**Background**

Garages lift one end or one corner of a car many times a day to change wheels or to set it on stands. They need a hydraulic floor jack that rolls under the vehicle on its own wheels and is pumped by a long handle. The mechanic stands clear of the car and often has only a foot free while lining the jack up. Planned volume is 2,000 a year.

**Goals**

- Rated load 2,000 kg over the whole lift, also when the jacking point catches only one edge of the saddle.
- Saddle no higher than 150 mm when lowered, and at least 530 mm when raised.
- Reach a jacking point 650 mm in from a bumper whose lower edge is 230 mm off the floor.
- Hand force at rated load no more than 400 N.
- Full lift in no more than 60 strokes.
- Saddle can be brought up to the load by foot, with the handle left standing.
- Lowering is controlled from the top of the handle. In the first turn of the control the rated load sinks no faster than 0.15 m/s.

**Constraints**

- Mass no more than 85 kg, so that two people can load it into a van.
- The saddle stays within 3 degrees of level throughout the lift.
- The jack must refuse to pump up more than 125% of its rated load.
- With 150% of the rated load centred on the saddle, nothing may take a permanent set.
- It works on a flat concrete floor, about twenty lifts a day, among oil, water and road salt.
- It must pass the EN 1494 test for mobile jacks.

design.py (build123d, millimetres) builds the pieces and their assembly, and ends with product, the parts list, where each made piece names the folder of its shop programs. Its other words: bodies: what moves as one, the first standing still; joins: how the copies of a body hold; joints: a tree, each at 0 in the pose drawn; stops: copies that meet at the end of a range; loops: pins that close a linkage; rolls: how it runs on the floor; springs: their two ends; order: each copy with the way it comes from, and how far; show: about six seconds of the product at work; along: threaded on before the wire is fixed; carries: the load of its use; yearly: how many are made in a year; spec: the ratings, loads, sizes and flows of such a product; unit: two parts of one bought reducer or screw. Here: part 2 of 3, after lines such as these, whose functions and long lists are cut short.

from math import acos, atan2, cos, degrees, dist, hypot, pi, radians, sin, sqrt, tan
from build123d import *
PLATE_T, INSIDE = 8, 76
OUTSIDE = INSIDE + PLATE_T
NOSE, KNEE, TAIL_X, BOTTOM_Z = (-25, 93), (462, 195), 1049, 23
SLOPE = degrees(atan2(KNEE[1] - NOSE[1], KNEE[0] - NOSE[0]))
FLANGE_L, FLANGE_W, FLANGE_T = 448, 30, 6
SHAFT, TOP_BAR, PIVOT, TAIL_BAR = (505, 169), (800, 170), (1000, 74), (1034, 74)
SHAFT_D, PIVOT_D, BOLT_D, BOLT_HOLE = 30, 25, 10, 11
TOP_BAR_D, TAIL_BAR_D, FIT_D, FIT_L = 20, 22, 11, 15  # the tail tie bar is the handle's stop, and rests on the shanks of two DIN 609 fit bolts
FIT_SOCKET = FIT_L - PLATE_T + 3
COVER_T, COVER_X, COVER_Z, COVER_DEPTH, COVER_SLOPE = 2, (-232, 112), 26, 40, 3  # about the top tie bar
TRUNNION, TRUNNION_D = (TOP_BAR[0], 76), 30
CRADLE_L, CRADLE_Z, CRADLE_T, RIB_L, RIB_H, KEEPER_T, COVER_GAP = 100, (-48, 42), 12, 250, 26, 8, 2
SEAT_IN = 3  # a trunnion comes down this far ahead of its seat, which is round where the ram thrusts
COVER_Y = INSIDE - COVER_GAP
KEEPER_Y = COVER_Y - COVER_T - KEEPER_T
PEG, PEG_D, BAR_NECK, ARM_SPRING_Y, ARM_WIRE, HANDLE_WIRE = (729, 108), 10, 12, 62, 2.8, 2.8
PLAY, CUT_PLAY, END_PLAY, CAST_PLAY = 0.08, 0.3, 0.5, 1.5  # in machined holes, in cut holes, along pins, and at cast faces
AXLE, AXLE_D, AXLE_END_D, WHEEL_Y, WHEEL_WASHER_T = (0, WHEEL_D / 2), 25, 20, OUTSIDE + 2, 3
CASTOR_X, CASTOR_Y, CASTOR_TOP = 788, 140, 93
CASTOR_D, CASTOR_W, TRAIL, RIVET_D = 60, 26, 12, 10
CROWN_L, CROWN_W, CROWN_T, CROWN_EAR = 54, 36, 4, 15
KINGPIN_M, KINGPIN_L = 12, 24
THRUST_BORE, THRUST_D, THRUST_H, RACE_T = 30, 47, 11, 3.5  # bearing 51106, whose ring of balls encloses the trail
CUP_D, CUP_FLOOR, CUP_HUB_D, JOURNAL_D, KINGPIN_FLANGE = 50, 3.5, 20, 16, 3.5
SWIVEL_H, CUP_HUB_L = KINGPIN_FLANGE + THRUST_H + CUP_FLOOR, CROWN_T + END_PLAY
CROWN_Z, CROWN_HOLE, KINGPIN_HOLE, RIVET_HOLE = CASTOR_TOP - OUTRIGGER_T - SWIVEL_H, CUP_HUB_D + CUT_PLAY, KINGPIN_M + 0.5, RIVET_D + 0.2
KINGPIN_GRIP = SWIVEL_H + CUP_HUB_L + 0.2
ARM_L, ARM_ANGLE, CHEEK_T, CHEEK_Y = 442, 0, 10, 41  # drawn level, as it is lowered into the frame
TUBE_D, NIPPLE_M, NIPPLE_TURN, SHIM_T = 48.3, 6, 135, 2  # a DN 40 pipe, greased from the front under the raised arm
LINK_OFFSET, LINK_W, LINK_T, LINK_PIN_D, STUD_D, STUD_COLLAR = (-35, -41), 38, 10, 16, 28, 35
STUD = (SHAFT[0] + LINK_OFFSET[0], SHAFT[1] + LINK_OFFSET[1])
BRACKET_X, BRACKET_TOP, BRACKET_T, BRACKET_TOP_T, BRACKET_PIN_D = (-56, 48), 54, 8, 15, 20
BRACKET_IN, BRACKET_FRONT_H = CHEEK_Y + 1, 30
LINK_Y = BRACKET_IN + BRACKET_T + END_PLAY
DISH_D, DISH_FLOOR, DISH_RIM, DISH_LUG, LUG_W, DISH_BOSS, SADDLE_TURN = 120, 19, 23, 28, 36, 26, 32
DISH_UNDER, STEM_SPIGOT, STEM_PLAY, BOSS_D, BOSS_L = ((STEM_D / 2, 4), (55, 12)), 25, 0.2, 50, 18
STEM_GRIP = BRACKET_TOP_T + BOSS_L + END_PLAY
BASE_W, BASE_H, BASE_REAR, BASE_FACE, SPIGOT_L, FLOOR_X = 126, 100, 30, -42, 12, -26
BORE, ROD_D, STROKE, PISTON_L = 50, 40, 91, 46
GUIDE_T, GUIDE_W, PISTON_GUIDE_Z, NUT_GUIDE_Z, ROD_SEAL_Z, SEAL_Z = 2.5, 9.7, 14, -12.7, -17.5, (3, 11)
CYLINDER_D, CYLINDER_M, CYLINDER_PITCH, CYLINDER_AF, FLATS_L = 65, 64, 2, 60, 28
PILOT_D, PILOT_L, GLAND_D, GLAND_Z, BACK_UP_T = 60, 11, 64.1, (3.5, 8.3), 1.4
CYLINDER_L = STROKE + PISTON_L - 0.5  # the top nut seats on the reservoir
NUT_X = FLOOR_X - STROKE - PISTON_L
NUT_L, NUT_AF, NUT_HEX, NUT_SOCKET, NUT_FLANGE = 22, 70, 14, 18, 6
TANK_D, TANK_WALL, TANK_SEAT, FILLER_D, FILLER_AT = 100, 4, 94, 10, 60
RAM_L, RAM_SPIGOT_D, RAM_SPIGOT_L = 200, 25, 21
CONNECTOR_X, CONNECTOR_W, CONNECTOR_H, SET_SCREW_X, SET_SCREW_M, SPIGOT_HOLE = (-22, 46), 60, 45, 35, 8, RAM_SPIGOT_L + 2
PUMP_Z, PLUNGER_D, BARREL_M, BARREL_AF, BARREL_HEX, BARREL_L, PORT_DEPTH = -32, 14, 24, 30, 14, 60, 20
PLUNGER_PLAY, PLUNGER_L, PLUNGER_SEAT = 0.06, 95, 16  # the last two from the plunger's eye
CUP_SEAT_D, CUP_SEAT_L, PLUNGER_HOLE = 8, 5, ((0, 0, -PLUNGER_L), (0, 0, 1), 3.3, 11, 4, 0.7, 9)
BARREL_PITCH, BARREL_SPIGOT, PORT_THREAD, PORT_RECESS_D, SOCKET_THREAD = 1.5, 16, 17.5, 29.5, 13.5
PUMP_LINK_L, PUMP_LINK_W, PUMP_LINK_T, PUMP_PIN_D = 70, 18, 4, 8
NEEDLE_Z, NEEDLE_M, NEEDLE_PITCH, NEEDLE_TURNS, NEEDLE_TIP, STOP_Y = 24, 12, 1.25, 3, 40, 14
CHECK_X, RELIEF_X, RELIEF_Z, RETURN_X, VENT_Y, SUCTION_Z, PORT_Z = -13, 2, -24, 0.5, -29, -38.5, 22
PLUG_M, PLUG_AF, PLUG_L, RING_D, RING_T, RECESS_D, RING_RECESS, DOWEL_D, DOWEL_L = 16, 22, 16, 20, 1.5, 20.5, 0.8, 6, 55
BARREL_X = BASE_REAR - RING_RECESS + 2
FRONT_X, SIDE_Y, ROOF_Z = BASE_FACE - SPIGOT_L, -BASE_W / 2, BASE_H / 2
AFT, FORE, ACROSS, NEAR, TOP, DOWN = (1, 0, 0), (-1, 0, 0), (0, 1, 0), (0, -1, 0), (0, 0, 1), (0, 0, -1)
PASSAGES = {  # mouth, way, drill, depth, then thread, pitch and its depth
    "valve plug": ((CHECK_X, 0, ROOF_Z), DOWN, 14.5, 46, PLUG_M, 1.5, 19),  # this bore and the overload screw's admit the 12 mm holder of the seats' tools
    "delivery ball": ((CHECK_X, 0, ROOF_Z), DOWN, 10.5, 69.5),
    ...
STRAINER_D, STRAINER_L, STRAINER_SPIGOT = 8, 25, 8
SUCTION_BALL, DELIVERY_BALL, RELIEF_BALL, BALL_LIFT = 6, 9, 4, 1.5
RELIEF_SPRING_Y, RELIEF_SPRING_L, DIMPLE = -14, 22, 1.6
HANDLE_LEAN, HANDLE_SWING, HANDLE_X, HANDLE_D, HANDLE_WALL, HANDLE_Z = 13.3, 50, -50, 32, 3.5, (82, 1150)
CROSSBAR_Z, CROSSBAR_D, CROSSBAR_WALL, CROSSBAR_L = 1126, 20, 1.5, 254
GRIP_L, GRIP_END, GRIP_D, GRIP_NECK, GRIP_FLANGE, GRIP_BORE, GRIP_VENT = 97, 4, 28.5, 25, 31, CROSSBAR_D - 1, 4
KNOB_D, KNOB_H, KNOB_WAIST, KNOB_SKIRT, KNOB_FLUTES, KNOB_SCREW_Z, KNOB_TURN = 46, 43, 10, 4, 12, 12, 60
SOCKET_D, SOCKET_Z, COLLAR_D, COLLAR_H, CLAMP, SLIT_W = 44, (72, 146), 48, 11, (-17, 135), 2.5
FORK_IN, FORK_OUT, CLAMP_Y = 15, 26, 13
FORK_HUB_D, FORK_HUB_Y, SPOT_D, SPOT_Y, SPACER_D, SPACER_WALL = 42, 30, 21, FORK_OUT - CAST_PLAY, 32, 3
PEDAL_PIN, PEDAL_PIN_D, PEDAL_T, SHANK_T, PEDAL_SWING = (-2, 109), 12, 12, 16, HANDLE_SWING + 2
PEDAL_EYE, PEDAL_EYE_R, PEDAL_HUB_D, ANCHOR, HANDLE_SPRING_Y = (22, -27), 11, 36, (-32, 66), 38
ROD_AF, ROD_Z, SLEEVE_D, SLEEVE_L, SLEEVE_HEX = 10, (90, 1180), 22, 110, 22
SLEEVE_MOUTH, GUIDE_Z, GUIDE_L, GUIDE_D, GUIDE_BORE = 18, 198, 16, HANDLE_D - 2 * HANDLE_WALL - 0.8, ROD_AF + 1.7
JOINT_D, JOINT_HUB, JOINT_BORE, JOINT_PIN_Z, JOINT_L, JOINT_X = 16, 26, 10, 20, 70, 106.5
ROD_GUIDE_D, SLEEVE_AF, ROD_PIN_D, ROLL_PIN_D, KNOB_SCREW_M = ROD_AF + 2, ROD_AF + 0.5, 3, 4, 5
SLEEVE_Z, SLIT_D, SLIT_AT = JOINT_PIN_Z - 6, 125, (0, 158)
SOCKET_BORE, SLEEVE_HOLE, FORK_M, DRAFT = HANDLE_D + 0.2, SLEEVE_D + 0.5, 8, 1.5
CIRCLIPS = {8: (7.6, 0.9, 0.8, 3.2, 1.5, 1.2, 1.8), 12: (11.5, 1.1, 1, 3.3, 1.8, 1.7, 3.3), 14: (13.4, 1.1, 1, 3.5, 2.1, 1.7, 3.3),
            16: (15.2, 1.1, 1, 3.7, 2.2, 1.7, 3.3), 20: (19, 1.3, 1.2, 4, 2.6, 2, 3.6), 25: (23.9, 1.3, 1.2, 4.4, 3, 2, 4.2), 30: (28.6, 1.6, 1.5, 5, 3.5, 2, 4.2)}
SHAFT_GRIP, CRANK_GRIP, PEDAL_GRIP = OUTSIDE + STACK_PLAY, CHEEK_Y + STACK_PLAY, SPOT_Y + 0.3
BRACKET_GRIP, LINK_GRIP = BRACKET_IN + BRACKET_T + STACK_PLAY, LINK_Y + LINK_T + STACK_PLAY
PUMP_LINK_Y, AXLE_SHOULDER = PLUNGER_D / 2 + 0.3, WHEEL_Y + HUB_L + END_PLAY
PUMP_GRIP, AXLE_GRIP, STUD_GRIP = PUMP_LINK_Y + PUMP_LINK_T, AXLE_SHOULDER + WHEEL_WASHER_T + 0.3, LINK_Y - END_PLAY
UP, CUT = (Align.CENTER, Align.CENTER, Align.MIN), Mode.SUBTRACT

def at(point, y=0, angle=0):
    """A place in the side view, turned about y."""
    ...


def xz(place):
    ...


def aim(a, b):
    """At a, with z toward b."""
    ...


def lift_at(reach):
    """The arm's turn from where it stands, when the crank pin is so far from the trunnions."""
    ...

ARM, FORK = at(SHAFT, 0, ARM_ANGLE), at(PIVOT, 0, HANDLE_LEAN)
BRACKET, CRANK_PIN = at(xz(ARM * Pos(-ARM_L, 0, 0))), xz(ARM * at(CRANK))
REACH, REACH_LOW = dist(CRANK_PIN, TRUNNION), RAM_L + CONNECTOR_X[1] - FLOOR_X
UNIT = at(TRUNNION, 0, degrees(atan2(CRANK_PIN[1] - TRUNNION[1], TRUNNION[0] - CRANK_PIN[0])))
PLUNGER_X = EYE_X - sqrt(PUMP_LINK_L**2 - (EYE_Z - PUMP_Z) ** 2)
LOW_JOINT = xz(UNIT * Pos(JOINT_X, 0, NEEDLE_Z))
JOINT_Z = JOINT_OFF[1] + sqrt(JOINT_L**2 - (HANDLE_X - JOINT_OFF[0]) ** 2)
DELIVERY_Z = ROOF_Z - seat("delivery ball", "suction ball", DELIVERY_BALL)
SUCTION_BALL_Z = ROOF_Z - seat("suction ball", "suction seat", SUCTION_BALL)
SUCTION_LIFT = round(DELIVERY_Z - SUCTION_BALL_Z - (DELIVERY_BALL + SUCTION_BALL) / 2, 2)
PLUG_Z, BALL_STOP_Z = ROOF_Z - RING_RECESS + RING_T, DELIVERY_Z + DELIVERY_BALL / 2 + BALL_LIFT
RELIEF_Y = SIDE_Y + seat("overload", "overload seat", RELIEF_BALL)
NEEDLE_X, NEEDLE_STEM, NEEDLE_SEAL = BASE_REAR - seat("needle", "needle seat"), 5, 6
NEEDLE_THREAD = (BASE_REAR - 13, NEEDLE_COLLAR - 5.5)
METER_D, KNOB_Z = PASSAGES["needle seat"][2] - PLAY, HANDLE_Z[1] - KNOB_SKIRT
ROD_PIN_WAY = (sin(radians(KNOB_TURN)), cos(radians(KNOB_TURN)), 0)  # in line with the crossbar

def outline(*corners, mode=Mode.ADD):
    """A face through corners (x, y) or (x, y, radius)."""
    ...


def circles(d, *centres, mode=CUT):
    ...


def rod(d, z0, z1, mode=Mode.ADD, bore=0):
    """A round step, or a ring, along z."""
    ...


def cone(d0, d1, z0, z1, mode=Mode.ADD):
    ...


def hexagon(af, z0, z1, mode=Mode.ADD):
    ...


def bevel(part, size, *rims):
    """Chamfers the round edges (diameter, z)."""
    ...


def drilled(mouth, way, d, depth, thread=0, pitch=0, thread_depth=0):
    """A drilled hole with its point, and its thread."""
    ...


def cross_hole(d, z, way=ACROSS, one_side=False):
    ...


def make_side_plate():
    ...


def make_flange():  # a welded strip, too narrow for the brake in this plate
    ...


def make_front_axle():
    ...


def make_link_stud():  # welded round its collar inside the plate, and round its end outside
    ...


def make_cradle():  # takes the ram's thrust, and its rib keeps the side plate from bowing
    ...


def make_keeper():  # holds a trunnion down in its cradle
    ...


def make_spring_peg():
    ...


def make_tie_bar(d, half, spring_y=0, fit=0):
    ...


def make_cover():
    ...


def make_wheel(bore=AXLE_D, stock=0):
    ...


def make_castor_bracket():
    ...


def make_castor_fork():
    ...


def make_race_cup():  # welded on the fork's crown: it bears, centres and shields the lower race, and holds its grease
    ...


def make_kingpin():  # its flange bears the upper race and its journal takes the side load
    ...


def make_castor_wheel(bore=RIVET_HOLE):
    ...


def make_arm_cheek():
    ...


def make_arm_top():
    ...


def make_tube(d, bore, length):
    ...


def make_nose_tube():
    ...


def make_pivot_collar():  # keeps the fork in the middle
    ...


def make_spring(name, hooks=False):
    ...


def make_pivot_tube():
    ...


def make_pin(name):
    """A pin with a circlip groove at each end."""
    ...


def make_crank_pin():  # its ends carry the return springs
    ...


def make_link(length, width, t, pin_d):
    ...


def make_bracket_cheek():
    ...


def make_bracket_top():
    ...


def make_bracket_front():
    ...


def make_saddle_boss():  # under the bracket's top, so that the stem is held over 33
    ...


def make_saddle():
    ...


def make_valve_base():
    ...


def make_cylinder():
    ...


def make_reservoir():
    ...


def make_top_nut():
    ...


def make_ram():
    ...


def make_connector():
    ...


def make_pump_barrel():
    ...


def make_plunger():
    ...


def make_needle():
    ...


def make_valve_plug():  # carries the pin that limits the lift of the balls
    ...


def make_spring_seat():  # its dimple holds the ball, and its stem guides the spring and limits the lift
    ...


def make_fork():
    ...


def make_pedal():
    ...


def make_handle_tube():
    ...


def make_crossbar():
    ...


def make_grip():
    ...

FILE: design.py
def knob_blank():
    r, top = KNOB_D / 2, KNOB_D / 2 - 3.5
    with BuildPart() as knob:
        with BuildSketch(Plane.XZ):
            skirt = HANDLE_D / 2 + 0.7
            outline((skirt + 0.1, 0), (r - 3.5, 0), (r, KNOB_WAIST), (top, KNOB_H, 3), (0, KNOB_H), (0, KNOB_SKIRT + 1), (9.5, KNOB_SKIRT + 1),
                    (10.5, KNOB_H - 6, 1), (13.5, KNOB_H - 6, 1), (14.5, KNOB_SKIRT), (skirt, KNOB_SKIRT))
        revolve(axis=Axis.Z)
        with BuildSketch(Plane.XY.offset(KNOB_H - 5)):  # a web that bears the screw
            Rectangle(11, HANDLE_D - 1)
        extrude(amount=KNOB_SKIRT + 6 - KNOB_H, taper=1)
        with PolarLocations(r + 1.8, KNOB_FLUTES, 180 / KNOB_FLUTES), Locations(Location((0, 0, KNOB_WAIST + 3), (0, -6, 0))):
            Cylinder(3.5, KNOB_H, align=UP, mode=CUT)
        with BuildSketch(Plane.XY.offset(KNOB_SKIRT + 1)):  # socket for the rod
            RegularPolygon(ROD_AF / 2 + 0.3, 6, major_radius=False)
        extrude(amount=KNOB_H - KNOB_SKIRT - 7, taper=0.5, mode=CUT)
    return knob.part

def make_knob():
    with BuildPart() as knob:
        add(knob_blank())
        cross_hole(KNOB_SCREW_M + 0.5, KNOB_SCREW_Z, one_side=True)
    return knob.part


def make_release_rod():
    with BuildPart() as bar:
        hexagon(ROD_AF, *ROD_Z)
        cross_hole(ROLL_PIN_D, GUIDE_Z)
        cross_hole(KNOB_SCREW_M, KNOB_Z + KNOB_SCREW_Z)
        cross_hole(ROD_PIN_D, CROSSBAR_Z, ROD_PIN_WAY)
    return bar.part


def make_rod_guide():  # keeps the rod's end in line with the sleeve's countersunk mouth
    with BuildPart() as guide:
        rod(GUIDE_D, -GUIDE_L / 2, GUIDE_L / 2, bore=GUIDE_BORE)
        bevel(guide, 1.5, (GUIDE_D, GUIDE_L / 2))
        cross_hole(ROLL_PIN_D, 0)
    return guide.part


def make_drive_sleeve():  # slides on the rod as the handle swings
    with BuildPart() as sleeve:
        rod(SLEEVE_D, 0, SLEEVE_L)
        bevel(sleeve, 1, (SLEEVE_D, SLEEVE_L))
        drilled((0, 0, 0), (0, 0, 1), JOINT_D, SLEEVE_L - SLEEVE_HEX)
        hexagon(SLEEVE_AF, 0, SLEEVE_L, CUT)
        cone(0, SLEEVE_MOUTH, SLEEVE_L - SLEEVE_MOUTH / 2, SLEEVE_L, CUT)
        cross_hole(ROLL_PIN_D, JOINT_PIN_Z - SLEEVE_Z)
    return sleeve.part


# Standard parts
def make_circlip(d):
    root, _, t, lug, back, hole, gap = CIRCLIPS[d]
    across = gap / 2 + hole
    down = sqrt((root / 2 + lug - hole) ** 2 - across**2)
    with BuildPart() as ring:
        with BuildSketch():
            circles(root + 1.6 * back, (0, 0.2 * back), mode=Mode.ADD)
            Rectangle(gap + 4 * hole, d, align=(Align.CENTER, Align.MAX))
            Circle(root / 2 + lug, mode=Mode.INTERSECT)
            Circle(root / 2, mode=CUT)
            Rectangle(gap, d, align=(Align.CENTER, Align.MAX), mode=CUT)
            circles(hole, (-across, -down), (across, -down))
        extrude(amount=t)
    return ring.part


def make_hexagon(af, height, m, length=0):
    """A bolt, or without a length a nut."""
    with BuildPart() as part:
        rod(af / cos(radians(30)), 0, height)
        chamfer(part.edges().filter_by(GeomType.CIRCLE), 0.06 * af)
        hexagon(af, 0, height, Mode.INTERSECT)
        rod(m, -length, 0) if length else Hole(m / 2)
    return part.part


def make_fit_bolt():
    with BuildPart() as bolt:
        add(make_hexagon(16, 6.4, BOLT_D, 35))
        rod(FIT_D, -FIT_L, 0)
    return bolt.part


def make_socket_screw(key, *steps):
    """A screw or plug of steps (diameter, from, to), the first of which has the socket."""
    with BuildPart() as screw:
        for step in steps:
            rod(*step)
        hexagon(key, steps[0][2] - 0.7 * key, steps[0][2], CUT)
    return screw.part


def make_grease_nipple():
    with BuildPart() as nipple:
        hexagon(7, 0, 3)
        for step in (NIPPLE_M, -5.5, 0), (5, 3, 7), (6.5, 7, 10.5):
            rod(*step)
    return nipple.part


def make_o_ring(bore, cord):
    return Torus((bore + cord) / 2, cord / 2)


def make_split_ring(d, bore, h):
    with BuildPart() as ring:
        rod(d, 0, h, bore=bore)
        Box(h / 5, d, h, align=(Align.CENTER, Align.MIN, Align.MIN), mode=CUT)
    return ring.part


def make_u_cup(bore, d, h):
    r, w = bore / 2, (d - bore) / 2
    with BuildPart() as seal:
        with BuildSketch(Plane.XZ):  # the lips stand out 0.3 until fitted
            outline((r, 0), (r + w, 0), (r + w + 0.3, 0.85 * h), (r + 0.7 * w, h), (r + w / 2, 0.55 * h), (r + 0.3 * w, h), (r - 0.3, 0.85 * h))
        revolve(axis=Axis.Z)
    return seal.part


def make_strainer():
    spigot = PASSAGES["suction"][2]
    with BuildPart() as strainer:
        rod(spigot + 0.4, -STRAINER_SPIGOT, 0)
        rod(STRAINER_D, 0, STRAINER_L)
        rod(spigot - 1.5, -STRAINER_SPIGOT, STRAINER_L - 2, CUT)
        with Locations((0, 0, STRAINER_L / 2)):
            Box(spigot / 2, STRAINER_D, STRAINER_L - 6, mode=CUT)
    return strainer.part


def make_turned(*steps):
    with BuildPart() as part:
        for step in steps:
            rod(*step)
    return part.part


def make_rivet(d, grip):
    with BuildPart() as rivet:
        rod(d, -grip / 2, 0)
        rod(1.75 * d, 0, 0.6 * d)
        fillet(rivet.edges().group_by(Axis.Z)[-1], 0.55 * d)
        mirror(about=Plane.XY.offset(-grip / 2))
    return rivet.part


def make_yoke(length=JOINT_HUB):
    with BuildPart() as yoke:
        rod(JOINT_D, -3, length)
        with BuildSketch(Plane.YZ):
            outline((-3, -3, 2.9), (3, -3, 2.9), (3, 5), (JOINT_D / 2, 10), (JOINT_D / 2, length), (-JOINT_D / 2, length), (-JOINT_D / 2, 10), (-3, 5))
        extrude(amount=JOINT_D, both=True, mode=Mode.INTERSECT)
        Box(10, JOINT_D, 17, mode=CUT)
        cross_hole(3.1, 0, AFT)
    return yoke.part


def make_joint_hub():
    with BuildPart() as hub:
        add(make_yoke())
        rod(JOINT_BORE, JOINT_PIN_Z - 7, JOINT_HUB, CUT)
        cross_hole(ROLL_PIN_D, JOINT_PIN_Z)
    return hub.part


def make_joint_middle():
    with BuildPart() as middle:
        add(make_yoke(JOINT_L / 2), rotation=(0, 0, 90))
        mirror(about=Plane.XY.offset(JOINT_L / 2))
    return middle.part


def make_joint_cross():
    with BuildPart() as cross:
        Box(9.8, 9.8, 5.5)
        Cylinder(1.5, JOINT_D - 1, rotation=(90, 0, 0))
        Cylinder(1.5, JOINT_D - 1, rotation=(0, 90, 0))
    return cross.part


# Placing
FLAT, ASTERN, AHEAD = Rot(90, 0, 0), Rot(0, 90, 0), Rot(0, -90, 0)  # a piece's z toward -y, +x and -x
SIDES, HEADING = (-1, 1), Rot(0, 0, 90)  # the jack stands with its nose toward -y


def plates(place, y):
    return [place * Pos(0, s * y, 0) * FLAT for s in SIDES]


def outward(place, y):
    return [place * Pos(0, s * y, 0) * Rot(-s * 90, 0, 0) for s in SIDES]


def hooked(a, b, d_a, d_b, wire):
    """The ends of a spring that is hooked round two pins."""
    line = aim(a, b)
    return xz(line * Pos(0, 0, -(d_a + wire) / 2)), xz(line * Pos(0, 0, dist(a, b) + (d_b + wire) / 2))


ARM_SPRING = hooked(CRANK_PIN, PEG, PEG_D, PEG_D, ARM_WIRE)
HANDLE_SPRING = hooked(TOP_BAR, xz(FORK * at(ANCHOR)), BAR_NECK, PEG_D, HANDLE_WIRE)
PUMP_SPRING = (BARREL_X + BARREL_HEX, PLUNGER_X - PLUNGER_SEAT)

SPRINGS = {  # wire, outside diameter and fitted length
    "Overload spring": (2.2, 11.5, RELIEF_SPRING_L), "Pump spring": (2.8, 27, PUMP_SPRING[1] - PUMP_SPRING[0]),
    "Arm spring": (ARM_WIRE, 22, dist(*ARM_SPRING)), "Handle spring": (HANDLE_WIRE, 22, dist(*HANDLE_SPRING)),
}
CASTORS = [Pos(CASTOR_X, s * CASTOR_Y, CROWN_Z) for s in SIDES]
CASTOR_AXLES = [c * Pos(-TRAIL, 0, CASTOR_D / 2 - CROWN_Z) for c in CASTORS]
KINGPINS = [c * Pos(0, 0, SWIVEL_H) for c in CASTORS]

SADDLE = BRACKET * Pos(0, 0, BRACKET_TOP) * Rot(0, 0, SADDLE_TURN)
HANDLE = FORK * Pos(HANDLE_X, 0, 0)
RELEASE = HANDLE * Rot(0, 0, KNOB_TURN)
RAM = UNIT * Pos(RAM_L + CONNECTOR_X[1] - REACH, 0, 0) * AHEAD
CYLINDER, NUT = UNIT * Pos(FLOOR_X, 0, 0) * AHEAD, UNIT * Pos(NUT_X, 0, 0) * ASTERN
PUMP, NEEDLE = UNIT * Pos(0, 0, PUMP_Z) * ASTERN, UNIT * Pos(0, 0, NEEDLE_Z) * ASTERN
PLUNGER_TIP = PUMP * Pos(0, 0, PLUNGER_X - PLUNGER_L) * Rot(180, 0, 0)
RELIEF = UNIT * Pos(RELIEF_X, 0, RELIEF_Z) * FLAT
CHECK = UNIT * Pos(CHECK_X, 0, 0)
PUMP_PINS = (xz(FORK * at(PEDAL_EYE)), xz(PUMP * Pos(0, 0, PLUNGER_X)))
HIGH_HUB, LOW_HUB = HANDLE * Pos(0, 0, JOINT_Z), UNIT * Pos(JOINT_X, 0, NEEDLE_Z) * AHEAD
LINK_PIN, NIPPLE = BRACKET * at(LINK_OFFSET), ARM * Rot(0, NIPPLE_TURN, 0)


def up(z):
    return Pos(0, 0, z)


if __name__ == "__main__":
    def copies(piece, places):
        return [place * piece for place in places]

    assembly = Compound(children=[
        *copies(make_side_plate(), plates(Pos(), INSIDE + PLATE_T / 2)),  # Side plate
        *copies(make_flange(), [at(KNEE, s * OUTSIDE, -SLOPE) * up(-FLANGE_T / 2) * Rot(90 - s * 90, 0, 0) for s in SIDES]),  # Flange
        at(AXLE) * FLAT * make_front_axle(),  # Front axle-1
        *copies(make_link_stud(), outward(at(STUD), 0)),  # Link stud
        *copies(make_cradle(), plates(at(TRUNNION), INSIDE - CRADLE_T / 2)),  # Cradle
        *copies(make_keeper(), plates(at(TRUNNION), KEEPER_Y + KEEPER_T / 2)),  # Keeper
        *copies(make_spring_peg(), outward(at(PEG), -INSIDE)[::-1]),  # Spring peg
        at(TOP_BAR) * FLAT * make_tie_bar(TOP_BAR_D, KEEPER_Y, HANDLE_SPRING_Y),  # Top tie bar-1
        at(TAIL_BAR) * FLAT * make_tie_bar(TAIL_BAR_D, INSIDE, fit=FIT_SOCKET),  # Tail tie bar-1
        *copies(make_hexagon(16, 6.4, BOLT_D, 35), outward(at(TOP_BAR), OUTSIDE)),  # Top bolt
        *copies(make_fit_bolt(), outward(at(TAIL_BAR), OUTSIDE)),  # Tail bolt
        at(TOP_BAR, 0, -COVER_SLOPE) * make_cover(),  # Cover-1
        *copies(make_tube(20, 10.5, COVER_GAP), outward(at(TOP_BAR), COVER_Y)),  # Cover washer
        *copies(make_tube(35, AXLE_D, WHEEL_Y - OUTSIDE), outward(at(AXLE), OUTSIDE)),  # Wheel shim
        *copies(make_wheel(), outward(at(AXLE), WHEEL_Y)),  # Front wheel
        *copies(make_tube(34, 21, WHEEL_WASHER_T), outward(at(AXLE), AXLE_SHOULDER)),  # Wheel washer
        *copies(make_castor_bracket(), [Pos(CASTOR_X, s * OUTSIDE, CASTOR_TOP) * Rot(0, 0, 90 - s * 90) for s in SIDES]),  # Castor bracket
        *copies(make_castor_fork(), CASTORS),  # Castor fork
        *copies(make_race_cup(), CASTORS),  # Race cup
        *copies(make_kingpin(), KINGPINS),  # Kingpin
        *copies(make_tube(THRUST_D, THRUST_BORE + 2, THRUST_H - RACE_T), [c * up(CUP_FLOOR) for c in CASTORS]),  # Lower race
        *copies(make_tube(THRUST_D, THRUST_BORE, RACE_T), [k * up(-KINGPIN_FLANGE - RACE_T) for k in KINGPINS]),  # Upper race
        *copies(make_tube(21.1, 12.2, 2.5), [c * up(CASTOR_TOP - CROWN_Z) for c in CASTORS]),  # Spring washer
        *copies(make_hexagon(18, 10.8, KINGPIN_M), [c * up(CASTOR_TOP - CROWN_Z + 2.5) for c in CASTORS]),  # Castor nut
        *copies(make_castor_wheel(), [c * FLAT for c in CASTOR_AXLES]),  # Castor wheel
        *copies(make_rivet(RIVET_D, CROWN_W), [c * FLAT * up(CROWN_W / 2) for c in CASTOR_AXLES]),  # Castor rivet
        *copies(make_arm_cheek(), plates(ARM, CHEEK_Y - CHEEK_T / 2)),  # Arm cheek
        ARM * up(TUBE_D / 2) * make_arm_top(),  # Arm top-1
        NIPPLE * FLAT * make_pivot_tube(),  # Pivot tube-1
        *copies(make_tube(42, SHAFT_D + 0.2, SHIM_T), outward(ARM, INSIDE - SHIM_T - END_PLAY / 2)),  # Thrust washer
        *copies(make_grease_nipple(), [NIPPLE * ASTERN * up(TUBE_D / 2), UNIT * Pos(CONNECTOR_X[0] - REACH, 0, 0) * AHEAD]),  # Grease nipple
        BRACKET * FLAT * up(CHEEK_T - CHEEK_Y) * make_nose_tube(),  # Nose tube-1
        ARM * FLAT * make_pin("Main shaft"),  # Main shaft-1
        at(CRANK_PIN) * FLAT * make_crank_pin(),  # Crank pin-1
        *copies(make_link(ARM_L, LINK_W, LINK_T, LINK_PIN_D), plates(at(STUD, 0, ARM_ANGLE), LINK_Y + LINK_T / 2)),  # Levelling link
        LINK_PIN * FLAT * make_pin("Link pin"),  # Link pin-1
        *copies(make_bracket_cheek(), plates(BRACKET, BRACKET_IN + BRACKET_T / 2)),  # Bracket cheek
        BRACKET * up(BRACKET_TOP) * make_bracket_top(),  # Bracket top-1
        BRACKET * Pos(BRACKET_X[0], 0, BRACKET_TOP - BRACKET_TOP_T) * ASTERN * make_bracket_front(),  # Bracket front-1
        BRACKET * FLAT * make_pin("Bracket pin"),  # Bracket pin-1
        SADDLE * up(-BRACKET_TOP_T - BOSS_L) * make_saddle_boss(),  # Saddle boss-1
        SADDLE * make_saddle(),  # Saddle-1
        UNIT * make_valve_base(),  # Valve base-1
        UNIT * Pos(FRONT_X, 0, SUCTION_Z) * AHEAD * make_strainer(),  # Strainer-1
        CYLINDER * up(GLAND_Z[0] + 1.7) * make_o_ring(59.5, 2.5),  # Cylinder O-ring-1
        CYLINDER * up(GLAND_Z[1] - BACK_UP_T) * make_split_ring(PILOT_D + 4, PILOT_D, BACK_UP_T),  # Back-up ring-1
        CYLINDER * make_cylinder(),  # Cylinder-1
        UNIT * Pos(BASE_FACE, 0, 0) * AHEAD * make_reservoir(),  # Reservoir-1
        UNIT * Pos(BASE_FACE - FILLER_AT, 0, TANK_D / 2) * make_turned((16, 0, 4), (FILLER_D + 0.4, -TANK_WALL - 0.5, 0), (FILLER_D + 1.6, -TANK_WALL - 3, -TANK_WALL - 0.5)),  # Filler plug-1
        NUT * make_top_nut(),  # Top nut-1
        *copies(make_o_ring(89, 3), [UNIT * Pos(BASE_FACE - 6, 0, 0) * AHEAD, NUT * up(NUT_FLANGE + 6)]),  # Tank O-ring
        NUT * up(ROD_SEAL_Z) * make_o_ring(39.5, 3),  # Rod O-ring-1
        NUT * up(NUT_GUIDE_Z + 0.1) * make_split_ring(ROD_D + 2 * GUIDE_T, ROD_D, GUIDE_W - 0.2),  # Rod guide ring-1
        RAM * make_ram(),  # Ram-1
        RAM * up(SEAL_Z[1]) * Rot(180, 0, 0) * make_u_cup(BORE - 10, BORE, 7),  # Ram seal-1
        RAM * up(PISTON_GUIDE_Z + 0.1) * make_split_ring(BORE - PLAY, BORE - 2 * GUIDE_T - PLAY, GUIDE_W - 0.2),  # Piston guide ring-1
        UNIT * Pos(-REACH, 0, 0) * make_connector(),  # Connector-1
        UNIT * Pos(SET_SCREW_X - REACH, 0, (RAM_SPIGOT_D - PLAY) / 2 + 10) * make_socket_screw(4, (SET_SCREW_M, -10, 0)),  # Set screw-1
        CHECK * up(SUCTION_BALL_Z) * Sphere(SUCTION_BALL / 2),  # Suction ball-1
        CHECK * up(DELIVERY_Z) * Sphere(DELIVERY_BALL / 2),  # Delivery ball-1
        CHECK * up(PLUG_Z - RING_T) * make_tube(RING_D, PLUG_M + 0.2, RING_T),  # Plug ring-1
        CHECK * up(PLUG_Z) * make_valve_plug(),  # Valve plug-1
        CHECK * up(BALL_STOP_Z) * make_turned((DOWEL_D, 0, DOWEL_L)),  # Ball stop-1
        RELIEF * up(-RELIEF_Y) * Sphere(RELIEF_BALL / 2),  # Overload ball-1
        RELIEF * up(-RELIEF_SPRING_Y) * Rot(180, 0, 0) * make_spring_seat(),  # Spring seat-1
        RELIEF * up(-RELIEF_SPRING_Y) * make_spring("Overload spring"),  # Overload spring-1
        RELIEF * up(RELIEF_SPRING_L - RELIEF_SPRING_Y + 14) * make_socket_screw(8, (PLUG_M, -14, 0)),  # Overload screw-1
        RELIEF * up(-SIDE_Y) * make_socket_screw(8, (PLUG_M, -10, 0)),  # Overload plug-1
        UNIT * Pos(RETURN_X, SIDE_Y, NEEDLE_Z) * FLAT * make_socket_screw(4, (8, -8, 0)),  # Return plug-1
        NEEDLE * make_needle(),  # Needle-1
        NEEDLE * up(NEEDLE_SEAL) * make_o_ring(5.5, 1.5),  # Needle O-ring-1
        NEEDLE * Pos(0, STOP_Y, BASE_REAR) * make_socket_screw(4, (13, 10, 15.5), (8, 0, 10), (6, -11, 0)),  # Stop screw-1
        PUMP * up(BASE_REAR - RING_RECESS) * make_tube(29, 24.3, 2),  # Barrel ring-1
        PUMP * up(BARREL_X) * make_pump_barrel(),  # Pump barrel-1
        PUMP * up(PLUNGER_X) * make_plunger(),  # Plunger-1
        PLUNGER_TIP * up(-CUP_SEAT_L) * make_u_cup(CUP_SEAT_D, PLUNGER_D, 4),  # Plunger seal-1
        PLUNGER_TIP * make_tube(12, 4.3, 1),  # Seal washer-1
        PLUNGER_TIP * up(1) * make_socket_screw(3, (7, 0, 4), (4, -8, 0)),  # Seal screw-1
        PUMP * up(PUMP_SPRING[0]) * make_spring("Pump spring"),  # Pump spring-1
        PUMP * up(PUMP_SPRING[1]) * make_tube(28, 15, 2.5),  # Pump washer-1
        PUMP * up(PUMP_SPRING[1] + 2.5) * make_circlip(PLUNGER_D),  # Circlip 14-1
        *copies(make_link(PUMP_LINK_L, PUMP_LINK_W, PUMP_LINK_T, PUMP_PIN_D), plates(aim(*PUMP_PINS) * ASTERN, PUMP_LINK_Y + PUMP_LINK_T / 2)),  # Pump link
        *copies(make_pin("Pump pin"), [at(p) * FLAT for p in PUMP_PINS]),  # Pump pin
        *copies(make_spring("Arm spring", hooks=True), [Pos(0, s * ARM_SPRING_Y, 0) * aim(*ARM_SPRING) for s in SIDES]),  # Arm spring
        *copies(make_spring("Handle spring", hooks=True), [Pos(0, s * HANDLE_SPRING_Y, 0) * aim(*HANDLE_SPRING) for s in SIDES]),  # Handle spring
        FORK * FLAT * make_fork(),  # Fork-1
        FORK * FLAT * make_pin("Pivot pin"),  # Pivot pin-1
        *copies(make_pivot_collar(), outward(FORK, FORK_HUB_Y + END_PLAY / 2)),  # Pivot collar
        *copies(make_socket_screw(5, (16, 20, 27), (PEG_D, 0, 20), (FORK_M, -13, 0)), outward(FORK * at(ANCHOR), FORK_HUB_Y)),  # Anchor screw
        FORK * at(CLAMP, CLAMP_Y) * Rot(-90, 0, 0) * make_socket_screw(6, (13, 0, 8), (8, -25, 0)),  # Clamp screw-1
        FORK * FLAT * make_pedal(),  # Pedal-1
        FORK * at(PEDAL_PIN) * FLAT * make_pin("Pedal pin"),  # Pedal pin-1
        HANDLE * make_handle_tube(),  # Handle tube-1
        HANDLE * up(CROSSBAR_Z) * FLAT * make_crossbar(),  # Crossbar-1
        *copies(make_grip(), outward(HANDLE * up(CROSSBAR_Z), CROSSBAR_L / 2 + GRIP_END - GRIP_L)),  # Grip
        RELEASE * make_release_rod(),  # Release rod-1
        HANDLE * up(CROSSBAR_Z) * FLAT * up(-7) * make_tube(3, 1.8, 14),  # Rod pin-1
        RELEASE * up(GUIDE_Z) * make_rod_guide(),  # Rod guide-1
        RELEASE * up(GUIDE_Z) * FLAT * up(-10) * make_tube(4, 2.4, 20),  # Guide pin-1
        RELEASE * up(KNOB_Z) * make_knob(),  # Knob-1
        RELEASE * Pos(0, KNOB_D / 2, KNOB_Z + KNOB_SCREW_Z) * Rot(-90, 0, 0) * make_socket_screw(3, (9.5, 0, 2.75), (KNOB_SCREW_M, -25, 0)),  # Knob screw-1
        HIGH_HUB * up(SLEEVE_Z) * make_drive_sleeve(),  # Drive sleeve-1
        HIGH_HUB * up(JOINT_PIN_Z) * FLAT * up(-10) * make_tube(4, 2.4, 20),  # Sleeve pin-1
        LOW_HUB * up(JOINT_PIN_Z) * FLAT * up(-8) * make_tube(4, 2.4, 16),  # Needle pin-1
        *copies(make_joint_hub(), [HIGH_HUB, LOW_HUB]),  # Joint hub
        *copies(make_joint_cross(), [HIGH_HUB, LOW_HUB]),  # Joint cross
        aim(LOW_JOINT, xz(HIGH_HUB)) * make_joint_middle(),  # Joint middle-1

        *copies(make_circlip(SHAFT_D), outward(at(SHAFT, 0, 90), SHAFT_GRIP)),  # Circlip 30
        *copies(make_circlip(PIVOT_D), outward(at(PIVOT, 0, 215), SHAFT_GRIP) + outward(at(CRANK_PIN), CRANK_GRIP) + [SADDLE * up(-STEM_GRIP - 1.2)]),  # Circlip 25

        *copies(make_circlip(AXLE_END_D), outward(at(AXLE), AXLE_GRIP) + outward(BRACKET * Rot(0, 90, 0), BRACKET_GRIP)),  # Circlip 20
        *copies(make_circlip(LINK_PIN_D), outward(LINK_PIN * Rot(0, 60, 0), LINK_GRIP) + outward(at(STUD), STUD_GRIP - 1) + [k * up(-KINGPIN_GRIP - 1) for k in KINGPINS]),  # Circlip 16
        *copies(make_circlip(PEDAL_PIN_D), outward(FORK * at(PEDAL_PIN), PEDAL_GRIP)),  # Circlip 12
        *copies(make_circlip(PUMP_PIN_D), [c for p in PUMP_PINS for c in outward(at(p), PUMP_GRIP)]),  # Circlip 8
    ]).locate(HEADING)


RED, WHITE, ZINC, BRIGHT, BLACK = "#cf1220 paint", "white paint", "zinc steel", "ground steel", "blackened steel"
S355, S235, C45, ALLOY, FREE_CUTTING = "structural steel S355", "mild steel S235", "steel C45", "alloy steel 42CrMo4", "free-cutting steel 11SMnPb30"
MADE = {  # C45 and 42CrMo4 bar and tube are bought quenched and tempered, and the ductile iron is EN-GJS-600-3
    (S355, RED): ["Side plate", "Flange", "Front axle", "Link stud", "Cradle", "Keeper", "Spring peg", "Castor bracket", "Arm top", "Pivot tube",
                  "Nose tube", "Levelling link", "Bracket cheek", "Bracket top", "Bracket front", "Saddle boss", "Valve base", "Connector"],
    ("structural steel S690QL", RED): ["Arm cheek"],
    (S235, RED): ["Cover", "Reservoir", "Pivot collar"],
    (C45, RED): ["Top nut"],
    (ALLOY, RED): ["Main shaft", "Link pin", "Bracket pin"],
    ("ductile iron", RED): ["Fork", "Pedal"],
    (S355, WHITE): ["Handle tube", "Crossbar"],
    (ALLOY, WHITE): ["Saddle"],
    ("cast iron", "black paint"): ["Front wheel", "Castor wheel"],
    (S235, "black paint"): ["Castor fork", "Race cup"],
    (C45, ZINC): ["Top tie bar", "Kingpin", "Pedal pin", "Pump link", "Pump barrel", "Valve plug"],
    (ALLOY, ZINC): ["Tail tie bar", "Pivot pin"],
    (FREE_CUTTING, ZINC): ["Release rod", "Drive sleeve"],
    (ALLOY, BRIGHT): ["Cylinder"],
    (C45, BRIGHT): ["Spring seat"],
    (ALLOY, BLACK): ["Needle", "Crank pin", "Pump pin"],
    (C45, "chrome"): ["Ram", "Plunger"],
    ("spring steel", BLACK): ["Overload spring", "Pump spring", "Arm spring", "Handle spring"],
    ("rubber NBR", "black rubber"): ["Grip"],
    ("bakelite", "black plastic"): ["Knob"],
    ("acetal (POM)", "white plastic"): ["Rod guide"],
}


def thread(d, pitch, mouth, along, length, male=True):
    return {"male": male, "d": d, "pitch": pitch, "from": mouth, "to": [m + a * length for m, a in zip(mouth, along)]}


def bought(name, material="steel", finish=ZINC, screw=None):
    """A bought part; a screw is (diameter, pitch, length)."""
    return {"bought": name, "material": material, "finish": finish, "threads": [thread(*screw[:2], (0, 0, 0), DOWN, screw[2])] if screw else []}


THREADS = {
    "Valve base": [thread(p[4], p[5], p[0], p[1], p[6], False) for p in PASSAGES.values() if p[4:]]
    + [thread(BARREL_M, BARREL_PITCH, (BASE_REAR, 0, PUMP_Z), FORE, PORT_THREAD, False), thread(CYLINDER_M, CYLINDER_PITCH, (FRONT_X, 0, 0), AFT, SOCKET_THREAD, False)],
    "Cylinder": [thread(CYLINDER_M, CYLINDER_PITCH, (0, 0, z), along, NUT_SOCKET) for z, along in ((PILOT_L, TOP), (CYLINDER_L, DOWN))],
    "Top nut": [thread(CYLINDER_M, CYLINDER_PITCH, (0, 0, NUT_SOCKET), DOWN, NUT_SOCKET - 4, False)],
    "Pump barrel": [thread(BARREL_M, BARREL_PITCH, (0, 0, -BARREL_SPIGOT), TOP, BARREL_SPIGOT - 3)],
    "Valve plug": [thread(PLUG_M, 1.5, (0, 0, -PLUG_L), TOP, PLUG_L - 2.5)],
    "Needle": [thread(NEEDLE_M, NEEDLE_PITCH, (0, 0, NEEDLE_THREAD[0]), TOP, NEEDLE_THREAD[1] - NEEDLE_THREAD[0])],
}
STANDARD = {
    "Top bolt": "ISO4017 M10x35", "Seal screw": "ISO4762 M4x8", "Castor nut": "ISO4032 M12", "Set screw": "ISO4026 M8x10",
    "Clamp screw": "ISO4762 M8x25", "Pump washer": "ISO7089 M14", "Cover washer": "ISO7089 M10", "Suction ball": "BALL 6", "Delivery ball": "BALL 9",
    "Overload ball": "BALL 4", "Tank O-ring": "ORING 89x3", "Rod O-ring": "ORING 39.5x3", "Needle O-ring": "ORING 5.5x1.5",
    "Cylinder O-ring": "ORING 59.5x2.5",  # the O-rings are NBR, and this one is 90 Shore A
}
BOUGHT = {
    **{name: {"bought": size} for name, size in STANDARD.items()},
    "Knob screw": {"bought": "ISO7380 M5x25", "finish": ZINC},
    **{f"Circlip {d}": bought(f"shaft circlip DIN 471 {d} x {c[2]}, groove {c[0]} x {c[1]}", "spring steel", RED if d == SHAFT_D else BLACK) for d, c in CIRCLIPS.items()},
    **dict.fromkeys(["Lower race", "Upper race"], bought("ball thrust bearing 51106", "bearing steel 100Cr6", BRIGHT)),
    **dict.fromkeys(["Joint hub", "Joint cross", "Joint middle"], bought(f"double universal joint 16 mm, bores 10, centres {JOINT_L}, 45 degrees a joint", finish=BLACK)),
    "Castor rivet": {"bought": "RIVET 10x36", "finish": BLACK},
    "Tail bolt": {**bought("hexagon fit bolt DIN 609 M10x35, shank 11 k6, 8.8"), "threads": [thread(BOLT_D, 1.5, (0, 0, -FIT_L), DOWN, 35 - FIT_L)]},
    "Seal washer": bought("large or penny washer ISO7093 M4, 12 x 1, zinc steel"),
    "Back-up ring": {**bought("split back-up ring 60 x 64 x 1.4, PTFE", "PTFE", "white plastic"), "flexible": True},
    "Rod guide ring": bought("split guide ring 40 x 45 x 9.5, for a groove 9.7 wide", "phenolic laminate", "brown plastic"),
    "Piston guide ring": bought("split guide ring 45 x 50 x 9.5, for a groove 9.7 wide", "phenolic laminate", "brown plastic"),
    "Wheel washer": bought("washer ISO 7092 M20, 21 x 34 x 3"),
    "Wheel shim": bought("shim ring 25 x 35 x 2, steel, DIN 988"),
    "Thrust washer": bought("hardened thrust washer 30 x 42 x 2", "spring steel", BLACK),
    "Spring washer": bought("spring lock washer M12, DIN 127 B, 12.2 x 21.1 x 2.5"),
    "Grease nipple": bought("cone grease nipple M6", screw=(6, 1, 5.5)),
    "Barrel ring": bought("flat sealing ring DIN 7603 24 x 29 x 2, copper, for M24", "copper", "copper"),
    "Plug ring": bought("flat sealing ring DIN 7603 16 x 20 x 1.5, copper, for M16", "copper", "copper"),
    "Filler plug": bought("rubber oil filler plug with breather valve, for a 10 mm hole", "rubber NBR", "black rubber"),
    "Strainer": bought("push-in suction strainer 8 x 25, for a 6 mm hole, rubber moulded round 0.15 mm steel mesh", "rubber NBR", "black rubber"),
    "Ram seal": bought("hydraulic piston seal 40 x 50 x 7, polyurethane u-cup with back-up ring, 700 bar", "TPU", "blue"),
    "Plunger seal": bought("hydraulic piston seal 8 x 14 x 4, polyurethane u-cup with back-up ring, 700 bar", "TPU", "blue"),
    "Overload screw": bought("set screw DIN 913 M16x1.5 x 14", finish=BLACK, screw=(PLUG_M, 1.5, 14)),
    "Overload plug": bought("taper screw plug DIN906 M16x1.5, steel, hexagon socket 8", finish=BLACK, screw=(PLUG_M, 1.5, 10)),
    "Return plug": bought("taper screw plug DIN906 M8x1, steel, hexagon socket 4", finish=BLACK, screw=(8, 1, 8)),
    "Stop screw": bought("shoulder screw 8 x 10, M6, ISO 7379, 12.9", finish=BLACK, screw=(6, 1, 11)),
    "Anchor screw": bought("shoulder screw 10 x 20, M8, ISO 7379, 12.9", finish=BLACK, screw=(8, 1.25, 13)),
    "Ball stop": bought("grooved pin ISO 8745 6 x 55, steel", finish=BRIGHT),
    **{name: bought(f"slotted spring pin ISO 8752 {size}", "spring steel", BLACK) for name, size in (("Rod pin", "3 x 14"), ("Sleeve pin", "4 x 20"), ("Guide pin", "4 x 20"), ("Needle pin", "4 x 16"))},
}


def one(*names):
    return [f"{name}-1" for name in names]


def two(*names, first=1):
    return [f"{name}-{k}" for name in names for k in (first, first + 1)]


def point(place):
    return [round(v, 4) for v in (HEADING * place).position]


def way(place, vector=(0, 0, 1)):
    return [round(v, 6) for v in (HEADING * place * Pos(vector)).position - (HEADING * place).position]


def mouth(passage):
    return point(UNIT * Pos(Vector(PASSAGES[passage][0]) + Vector(PASSAGES[passage][1]) * 2))


def joint(name, on, place, axis=ACROSS, kind="hinge", **more):
    return {"name": name, "type": kind, "on": on, "moves": name, "at": point(place), "axis": way(place, axis), **more}


def loop(a, b, place, axis=ACROSS):
    return {"between": [a, b], "at": point(place), "axis": way(place, axis)}


def put(copies, source, travel=200, place=Pos()):
    return {"put": copies, "from": way(place, source), "travel": travel}


def group(name, first, *steps):
    return {"group": name, "steps": [{"put": first}, *steps]}


def pose(seconds, lift, **others):
    return {"move": {"lift": lift, "handle": 0, "pedal": 0, "knob": 0, **others}, "seconds": seconds}


def each_side(name, travel=40, first=1, source=1):
    """A pair, from outside or (source -1) from inside."""
    return [put([f"{name}-{first + k}"], (0, s * source, 0), travel) for k, s in enumerate(SIDES)]


LOWERED, RAISED = round(lift_at(REACH_LOW), 2), round(lift_at(REACH_LOW + STROKE), 2)
CLIPPED = {30: one("Main shaft") * 2, 25: one("Pivot pin") * 2 + one("Crank pin") * 2 + one("Saddle"), 20: one("Front axle") * 2 + one("Bracket pin") * 2,
           16: one("Link pin") * 2 + two("Link stud", "Kingpin"), 14: one("Plunger"), 12: one("Pedal pin") * 2, 8: sorted(two("Pump pin") * 2)}
OPEN, RATED = 360 * NEEDLE_TURNS, 19620
BAR, RELIEF_BAR = 475, 520  # to lift the rated load at the worst place, friction included, and to open the overload valve

product = {
    "name": "Long-chassis hydraulic trolley jack, 2 t",
    "yearly": 2000,
    "pieces": {**{name: {"folder": name.lower().replace(" ", "_"), "material": material, "finish": finish, "threads": THREADS.get(name, [])}
                  for (material, finish), names in MADE.items() for name in names}, **BOUGHT},
    "bodies": {  # the pins with circlips float in their holes, and each is listed with one of the bodies that it links
        "frame": two("Side plate"),
        "lift": two("Arm cheek") + two("Circlip 25", first=3) + one("Arm top", "Pivot tube", "Grease nipple", "Nose tube", "Crank pin"),
        **{f"link {k}": [f"Levelling link-{k}"] for k in (1, 2)},
        "bracket": two("Bracket cheek", "Circlip 16") + two("Circlip 20", first=3) + one("Bracket top", "Bracket front", "Saddle boss", "Bracket pin", "Link pin"),
        "saddle": ["Saddle-1", "Circlip 25-5"],
        "unit": two("Tank O-ring") + one("Valve base", "Strainer", "Cylinder O-ring", "Back-up ring", "Cylinder", "Reservoir", "Filler plug", "Top nut", "Rod O-ring", "Rod guide ring", "Plug ring",
                                         "Valve plug", "Ball stop", "Overload spring", "Overload screw", "Overload plug", "Return plug", "Stop screw", "Barrel ring", "Pump barrel"),
        "overload": one("Overload ball", "Spring seat"),
        "suction ball": one("Suction ball"),
        "delivery ball": one("Delivery ball"),
        "ram": one("Ram", "Ram seal", "Piston guide ring", "Connector", "Set screw") + ["Grease nipple-2"],
        "plunger": one("Plunger", "Plunger seal", "Seal washer", "Seal screw", "Pump washer", "Circlip 14", "Pump spring"),
        "pump link": two("Pump link", "Pump pin", "Circlip 8") + two("Circlip 8", first=3),
        "handle": two("Anchor screw", "Grip", "Circlip 12", "Circlip 25", "Pivot collar") + one("Fork", "Pivot pin", "Clamp screw", "Pedal pin", "Handle tube", "Crossbar"),
        "pedal": one("Pedal"),
        "knob": one("Release rod", "Rod pin", "Rod guide", "Guide pin", "Knob", "Knob screw"),
        "sleeve": one("Drive sleeve", "Sleeve pin", "Joint hub"),
        "upper cross": one("Joint cross"),
        "joint middle": one("Joint middle"),
        "lower cross": ["Joint cross-2"],
        "needle": one("Needle", "Needle O-ring", "Needle pin") + ["Joint hub-2"],
        **{f"front wheel {k}": [f"Front wheel-{k}"] for k in (1, 2)},
        **{f"castor {k}": [f"Castor fork-{k}", f"Race cup-{k}", f"Castor rivet-{k}", f"Lower race-{k}"] for k in (1, 2)},
        **{f"castor wheel {k}": [f"Castor wheel-{k}"] for k in (1, 2)},
    },
    "joins": [  # welds are MIG fillets; the taper plugs also have sealant, and the screws and the cylinder's foot thread locker
        *[[f"{name}-{k}", f"Side plate-{k}", "weld"] for name in ("Flange", "Link stud", "Cradle", "Spring peg", "Castor bracket") for k in (1, 2)],
        *[["Front axle-1", plate, "weld"] for plate in two("Side plate")],
        *[[a, b, "weld"] for a in one("Arm top", "Pivot tube", "Nose tube") for b in two("Arm cheek")],
        *[[a, b, "weld"] for a in one("Bracket top", "Bracket front") for b in two("Bracket cheek")],
        [*one("Saddle boss", "Bracket top"), "weld"], [*one("Crossbar", "Handle tube"), "weld"],
        *[[f"Race cup-{k}", f"Castor fork-{k}", "weld"] for k in (1, 2)],
        [*one("Fork", "Handle tube"), "clamp"], [*one("Filler plug", "Reservoir"), "snap"],
        [*one("Ram seal", "Ram"), "snap"], [*one("Piston guide ring", "Ram"), "snap"], [*one("Rod guide ring", "Top nut"), "snap"],
        *[[grip, "Crossbar-1", "press"] for grip in two("Grip")],
        *[[f"Circlip {d}-{k}", pin, "snap"] for d, pins in CLIPPED.items() for k, pin in enumerate(pins, 1)],
        [*one("Ball stop", "Valve plug"), "press"], [*one("Rod pin", "Release rod"), "press"], [*one("Guide pin", "Release rod"), "press"],
        [*one("Sleeve pin", "Drive sleeve"), "press"], [*one("Needle pin", "Needle"), "press"], [*one("Strainer", "Valve base"), "press"],
    ],
    "joints": [
        joint("lift", "frame", ARM, range=[LOWERED, RAISED], holds_by="load", after={"handle": 0, "pedal": 0, "knob": 0}),
        *[joint(f"link {k}", "frame", at(STUD, s * LINK_Y)) for k, s in enumerate(SIDES, 1)],
        joint("bracket", "lift", BRACKET),
        joint("saddle", "bracket", SADDLE, TOP),
        joint("unit", "frame", UNIT),
        joint("ram", "unit", RAM, TOP, "slide"),
        joint("suction ball", "unit", CHECK * up(SUCTION_BALL_Z), TOP, "slide", range=[0, SUCTION_LIFT], holds_by="load"),
        joint("delivery ball", "unit", CHECK * up(DELIVERY_Z), TOP, "slide", range=[0, BALL_LIFT], holds_by="load"),
        joint("overload", "unit", RELIEF * up(-RELIEF_Y), TOP, "slide", range=[0, BALL_LIFT]),
        joint("handle", "frame", FORK, range=[0, HANDLE_SWING], after={"lift": 0, "pedal": 0, "knob": 0}),
        # the handle takes the pedal with it, and what it has turned comes off the pedal's range
        joint("pedal", "handle", FORK, range=[0, PEDAL_SWING], after={"lift": 0, "handle": 0, "knob": 0}),
        joint("plunger", "unit", PUMP * up(PLUNGER_X), DOWN, "slide"),
        joint("pump link", "plunger", at(PUMP_PINS[1])),
        joint("knob", "handle", HANDLE * up(KNOB_Z), TOP, range=[0, OPEN], after={"lift": 0, "handle": 0, "pedal": 0}),
        joint("sleeve", "knob", HIGH_HUB, DOWN, "slide"),
        joint("upper cross", "sleeve", HIGH_HUB, AFT),
        joint("joint middle", "upper cross", HIGH_HUB),
        joint("needle", "unit", NEEDLE * up(BASE_REAR), TOP, "screw", pitch=NEEDLE_PITCH, range=[0, OPEN], after={"lift": 0, "handle": 0, "pedal": 0}),
        joint("lower cross", "needle", LOW_HUB, AFT),
        *[joint(f"front wheel {k}", "frame", at(AXLE, s * WHEEL_Y)) for k, s in enumerate(SIDES, 1)],
        *[joint(f"castor {k}", "frame", place, TOP) for k, place in enumerate(CASTORS, 1)],
        *[joint(f"castor wheel {k}", f"castor {k}", place) for k, place in enumerate(CASTOR_AXLES, 1)],
    ],
    "loops": [*[loop(f"link {k}", "bracket", LINK_PIN * Pos(0, s * LINK_Y, 0)) for k, s in enumerate(SIDES, 1)],
              loop("ram", "lift", at(CRANK_PIN)), loop("pump link", "pedal", at(PUMP_PINS[0])),
              *[loop("joint middle", "lower cross", LOW_HUB * Pos(0, s * 6.5, 0)) for s in SIDES]],
    "stops": [{"joint": name, "at": value, "between": one(*pair)} for name, value, pair in (
        ("lift", LOWERED, ("Ram", "Valve base")), ("lift", RAISED, ("Ram", "Top nut")),
        ("suction ball", 0, ("Suction ball", "Valve base")), ("suction ball", SUCTION_LIFT, ("Suction ball", "Delivery ball")),
        ("delivery ball", 0, ("Delivery ball", "Valve base")), ("delivery ball", BALL_LIFT, ("Delivery ball", "Ball stop")),
        ("overload", 0, ("Overload ball", "Valve base")), ("overload", BALL_LIFT, ("Spring seat", "Overload screw")),
        ("handle", 0, ("Fork", "Tail tie bar")), ("handle", HANDLE_SWING, ("Fork", "Tail tie bar")),
        ("pedal", 0, ("Pedal", "Pedal pin")), ("pedal", PEDAL_SWING, ("Pedal", "Tail tie bar")),
        ("needle", 0, ("Needle", "Valve base")), ("needle", OPEN, ("Needle", "Stop screw")))],
    "springs": [
        *[{"copy": f"Arm spring-{k}", "from": ["lift", point(at(ARM_SPRING[0], s * ARM_SPRING_Y))], "to": ["frame", point(at(ARM_SPRING[1], s * ARM_SPRING_Y))]} for k, s in enumerate(SIDES, 1)],
        *[{"copy": f"Handle spring-{k}", "from": ["frame", point(at(HANDLE_SPRING[0], s * HANDLE_SPRING_Y))], "to": ["handle", point(at(HANDLE_SPRING[1], s * HANDLE_SPRING_Y))]} for k, s in enumerate(SIDES, 1)],
        {"copy": "Overload spring-1", "from": ["overload", point(RELIEF * up(-RELIEF_SPRING_Y))], "to": ["unit", point(RELIEF * up(RELIEF_SPRING_L - RELIEF_SPRING_Y))]},
        {"copy": "Pump spring-1", "from": ["plunger", point(PUMP * up(PUMP_SPRING[1]))], "to": ["unit", point(PUMP * up(PUMP_SPRING[0]))]},
    ],
    "rolls": {"along": way(Pos(), AFT), "wheels": [[f"{name.lower()} {k}", f"{name}-{k}"] for name in ("Front wheel", "Castor wheel") for k in (1, 2)]},
    "order": [
        *[group(f"side {k}", [f"Side plate-{k}"], *[put([f"{name}-{k}"], (0, s, 0), 60) for name in ("Flange", "Castor bracket")],
                *[put([f"{name}-{k}"], (0, -s, 0), 30) for name in ("Link stud", "Cradle", "Spring peg")]) for k, s in enumerate(SIDES, 1)],
        {"put": ["@side 1"]}, put(one("Front axle"), ACROSS), put(["@side 2"], ACROSS),
        *each_side("Levelling link", 18, source=-1), *each_side("Circlip 16", 8, 3, -1),
        group("ram", one("Ram"), *[put([c], DOWN, 30, RAM) for c in one("Piston guide ring", "Ram seal")]),
        group("nut", one("Top nut"), put(one("Rod O-ring"), DOWN, 20, NUT), put(one("Rod guide ring"), TOP, 40, NUT), put(["Tank O-ring-2"], TOP, 20, NUT)),
        group("needle", one("Needle"), put(one("Needle O-ring"), DOWN, 20, NEEDLE)),
        group("plunger", one("Plunger"), *[put([c], DOWN, 20, PUMP) for c in one("Plunger seal", "Seal washer", "Seal screw")],
              *[put([c], TOP, 40, PUMP) for c in one("Pump washer", "Circlip 14")]),
        group("plug", one("Valve plug"), put(one("Ball stop"), DOWN, 20, UNIT)),
        group("power unit", one("Valve base"),
              *[put([c], TOP, 100, UNIT) for c in (*one("Suction ball", "Delivery ball", "Plug ring"), "@plug")],
              # the overload screw is set on the bench, and the frame then hides its plug from the user
              *[put([c], NEAR, 70) for c in one("Overload ball", "Spring seat", "Overload spring", "Overload screw", "Overload plug", "Return plug")],
              *[put([c], AFT, 120, UNIT) for c in ("@needle", *one("Stop screw", "Barrel ring", "Pump barrel", "Pump spring"), "@plunger")],
              *[put([c], FORE, 250, UNIT) for c in (*one("Cylinder O-ring", "Back-up ring", "Cylinder", "Strainer", "Tank O-ring", "Reservoir"), "@ram", "@nut")],
              put(one("Filler plug"), TOP, 20, UNIT)),
        group("bracket", one("Bracket top"), put(one("Saddle boss"), DOWN, 40), *each_side("Bracket cheek"), put(one("Bracket front"), FORE), put(one("Saddle"), TOP), put(["Circlip 25-5"], DOWN, 80)),

        group("arm", one("Arm cheek"), put(one("Pivot tube"), ACROSS), put(one("Nose tube"), ACROSS), put(["Arm cheek-2"], ACROSS), put(one("Arm top"), TOP, 40, ARM),
              put(one("Grease nipple"), AFT, 20, NIPPLE), put(one("Connector"), AFT, 100, UNIT), put(["Grease nipple-2"], FORE, 20, UNIT),
              put(one("Crank pin"), NEAR), *each_side("Circlip 25", first=3),
              put(["@bracket"], FORE), put(one("Bracket pin"), NEAR), *each_side("Circlip 20", first=3),
              put(["@power unit"], AFT, 100, UNIT), put(one("Set screw"), TOP, 40, UNIT)),
        {"put": ["@arm"], "path": [way(Pos(), v) for v in ((-SEAT_IN, 0, SEAT_IN), (0, 0, 300))]},

        put(two("Thrust washer"), TOP, 60), put(one("Main shaft"), NEAR), *each_side("Circlip 30"), put(one("Link pin"), NEAR), *each_side("Circlip 16"),
        {"put": two("Arm spring"), "path": [way(Pos(), v) for v in ((0, 0, 35), (45, 0, 0), (0, 0, 200))]}, put(two("Keeper"), TOP),
        group("drive", two("Joint hub", "Joint cross") + one("Joint middle"), put(one("Drive sleeve"), TOP, 40, FORK), put(one("Sleeve pin"), NEAR, 40)),
        group("pedal", one("Pedal"), *each_side("Pump link"), put(one("Pump pin"), NEAR), *each_side("Circlip 8")),
        group("fork", one("Fork"), *each_side("Anchor screw"), put(["@drive"], DOWN, 160, FORK), put(one("Pedal pin"), NEAR), *each_side("Circlip 12")),
        put(["@fork"], AFT, 250, UNIT), put(one("Needle pin"), NEAR, 25), put(["@pedal"], AFT, 200, FORK), put(["Pump pin-2"], NEAR, 30), *each_side("Circlip 8", 10, 3),
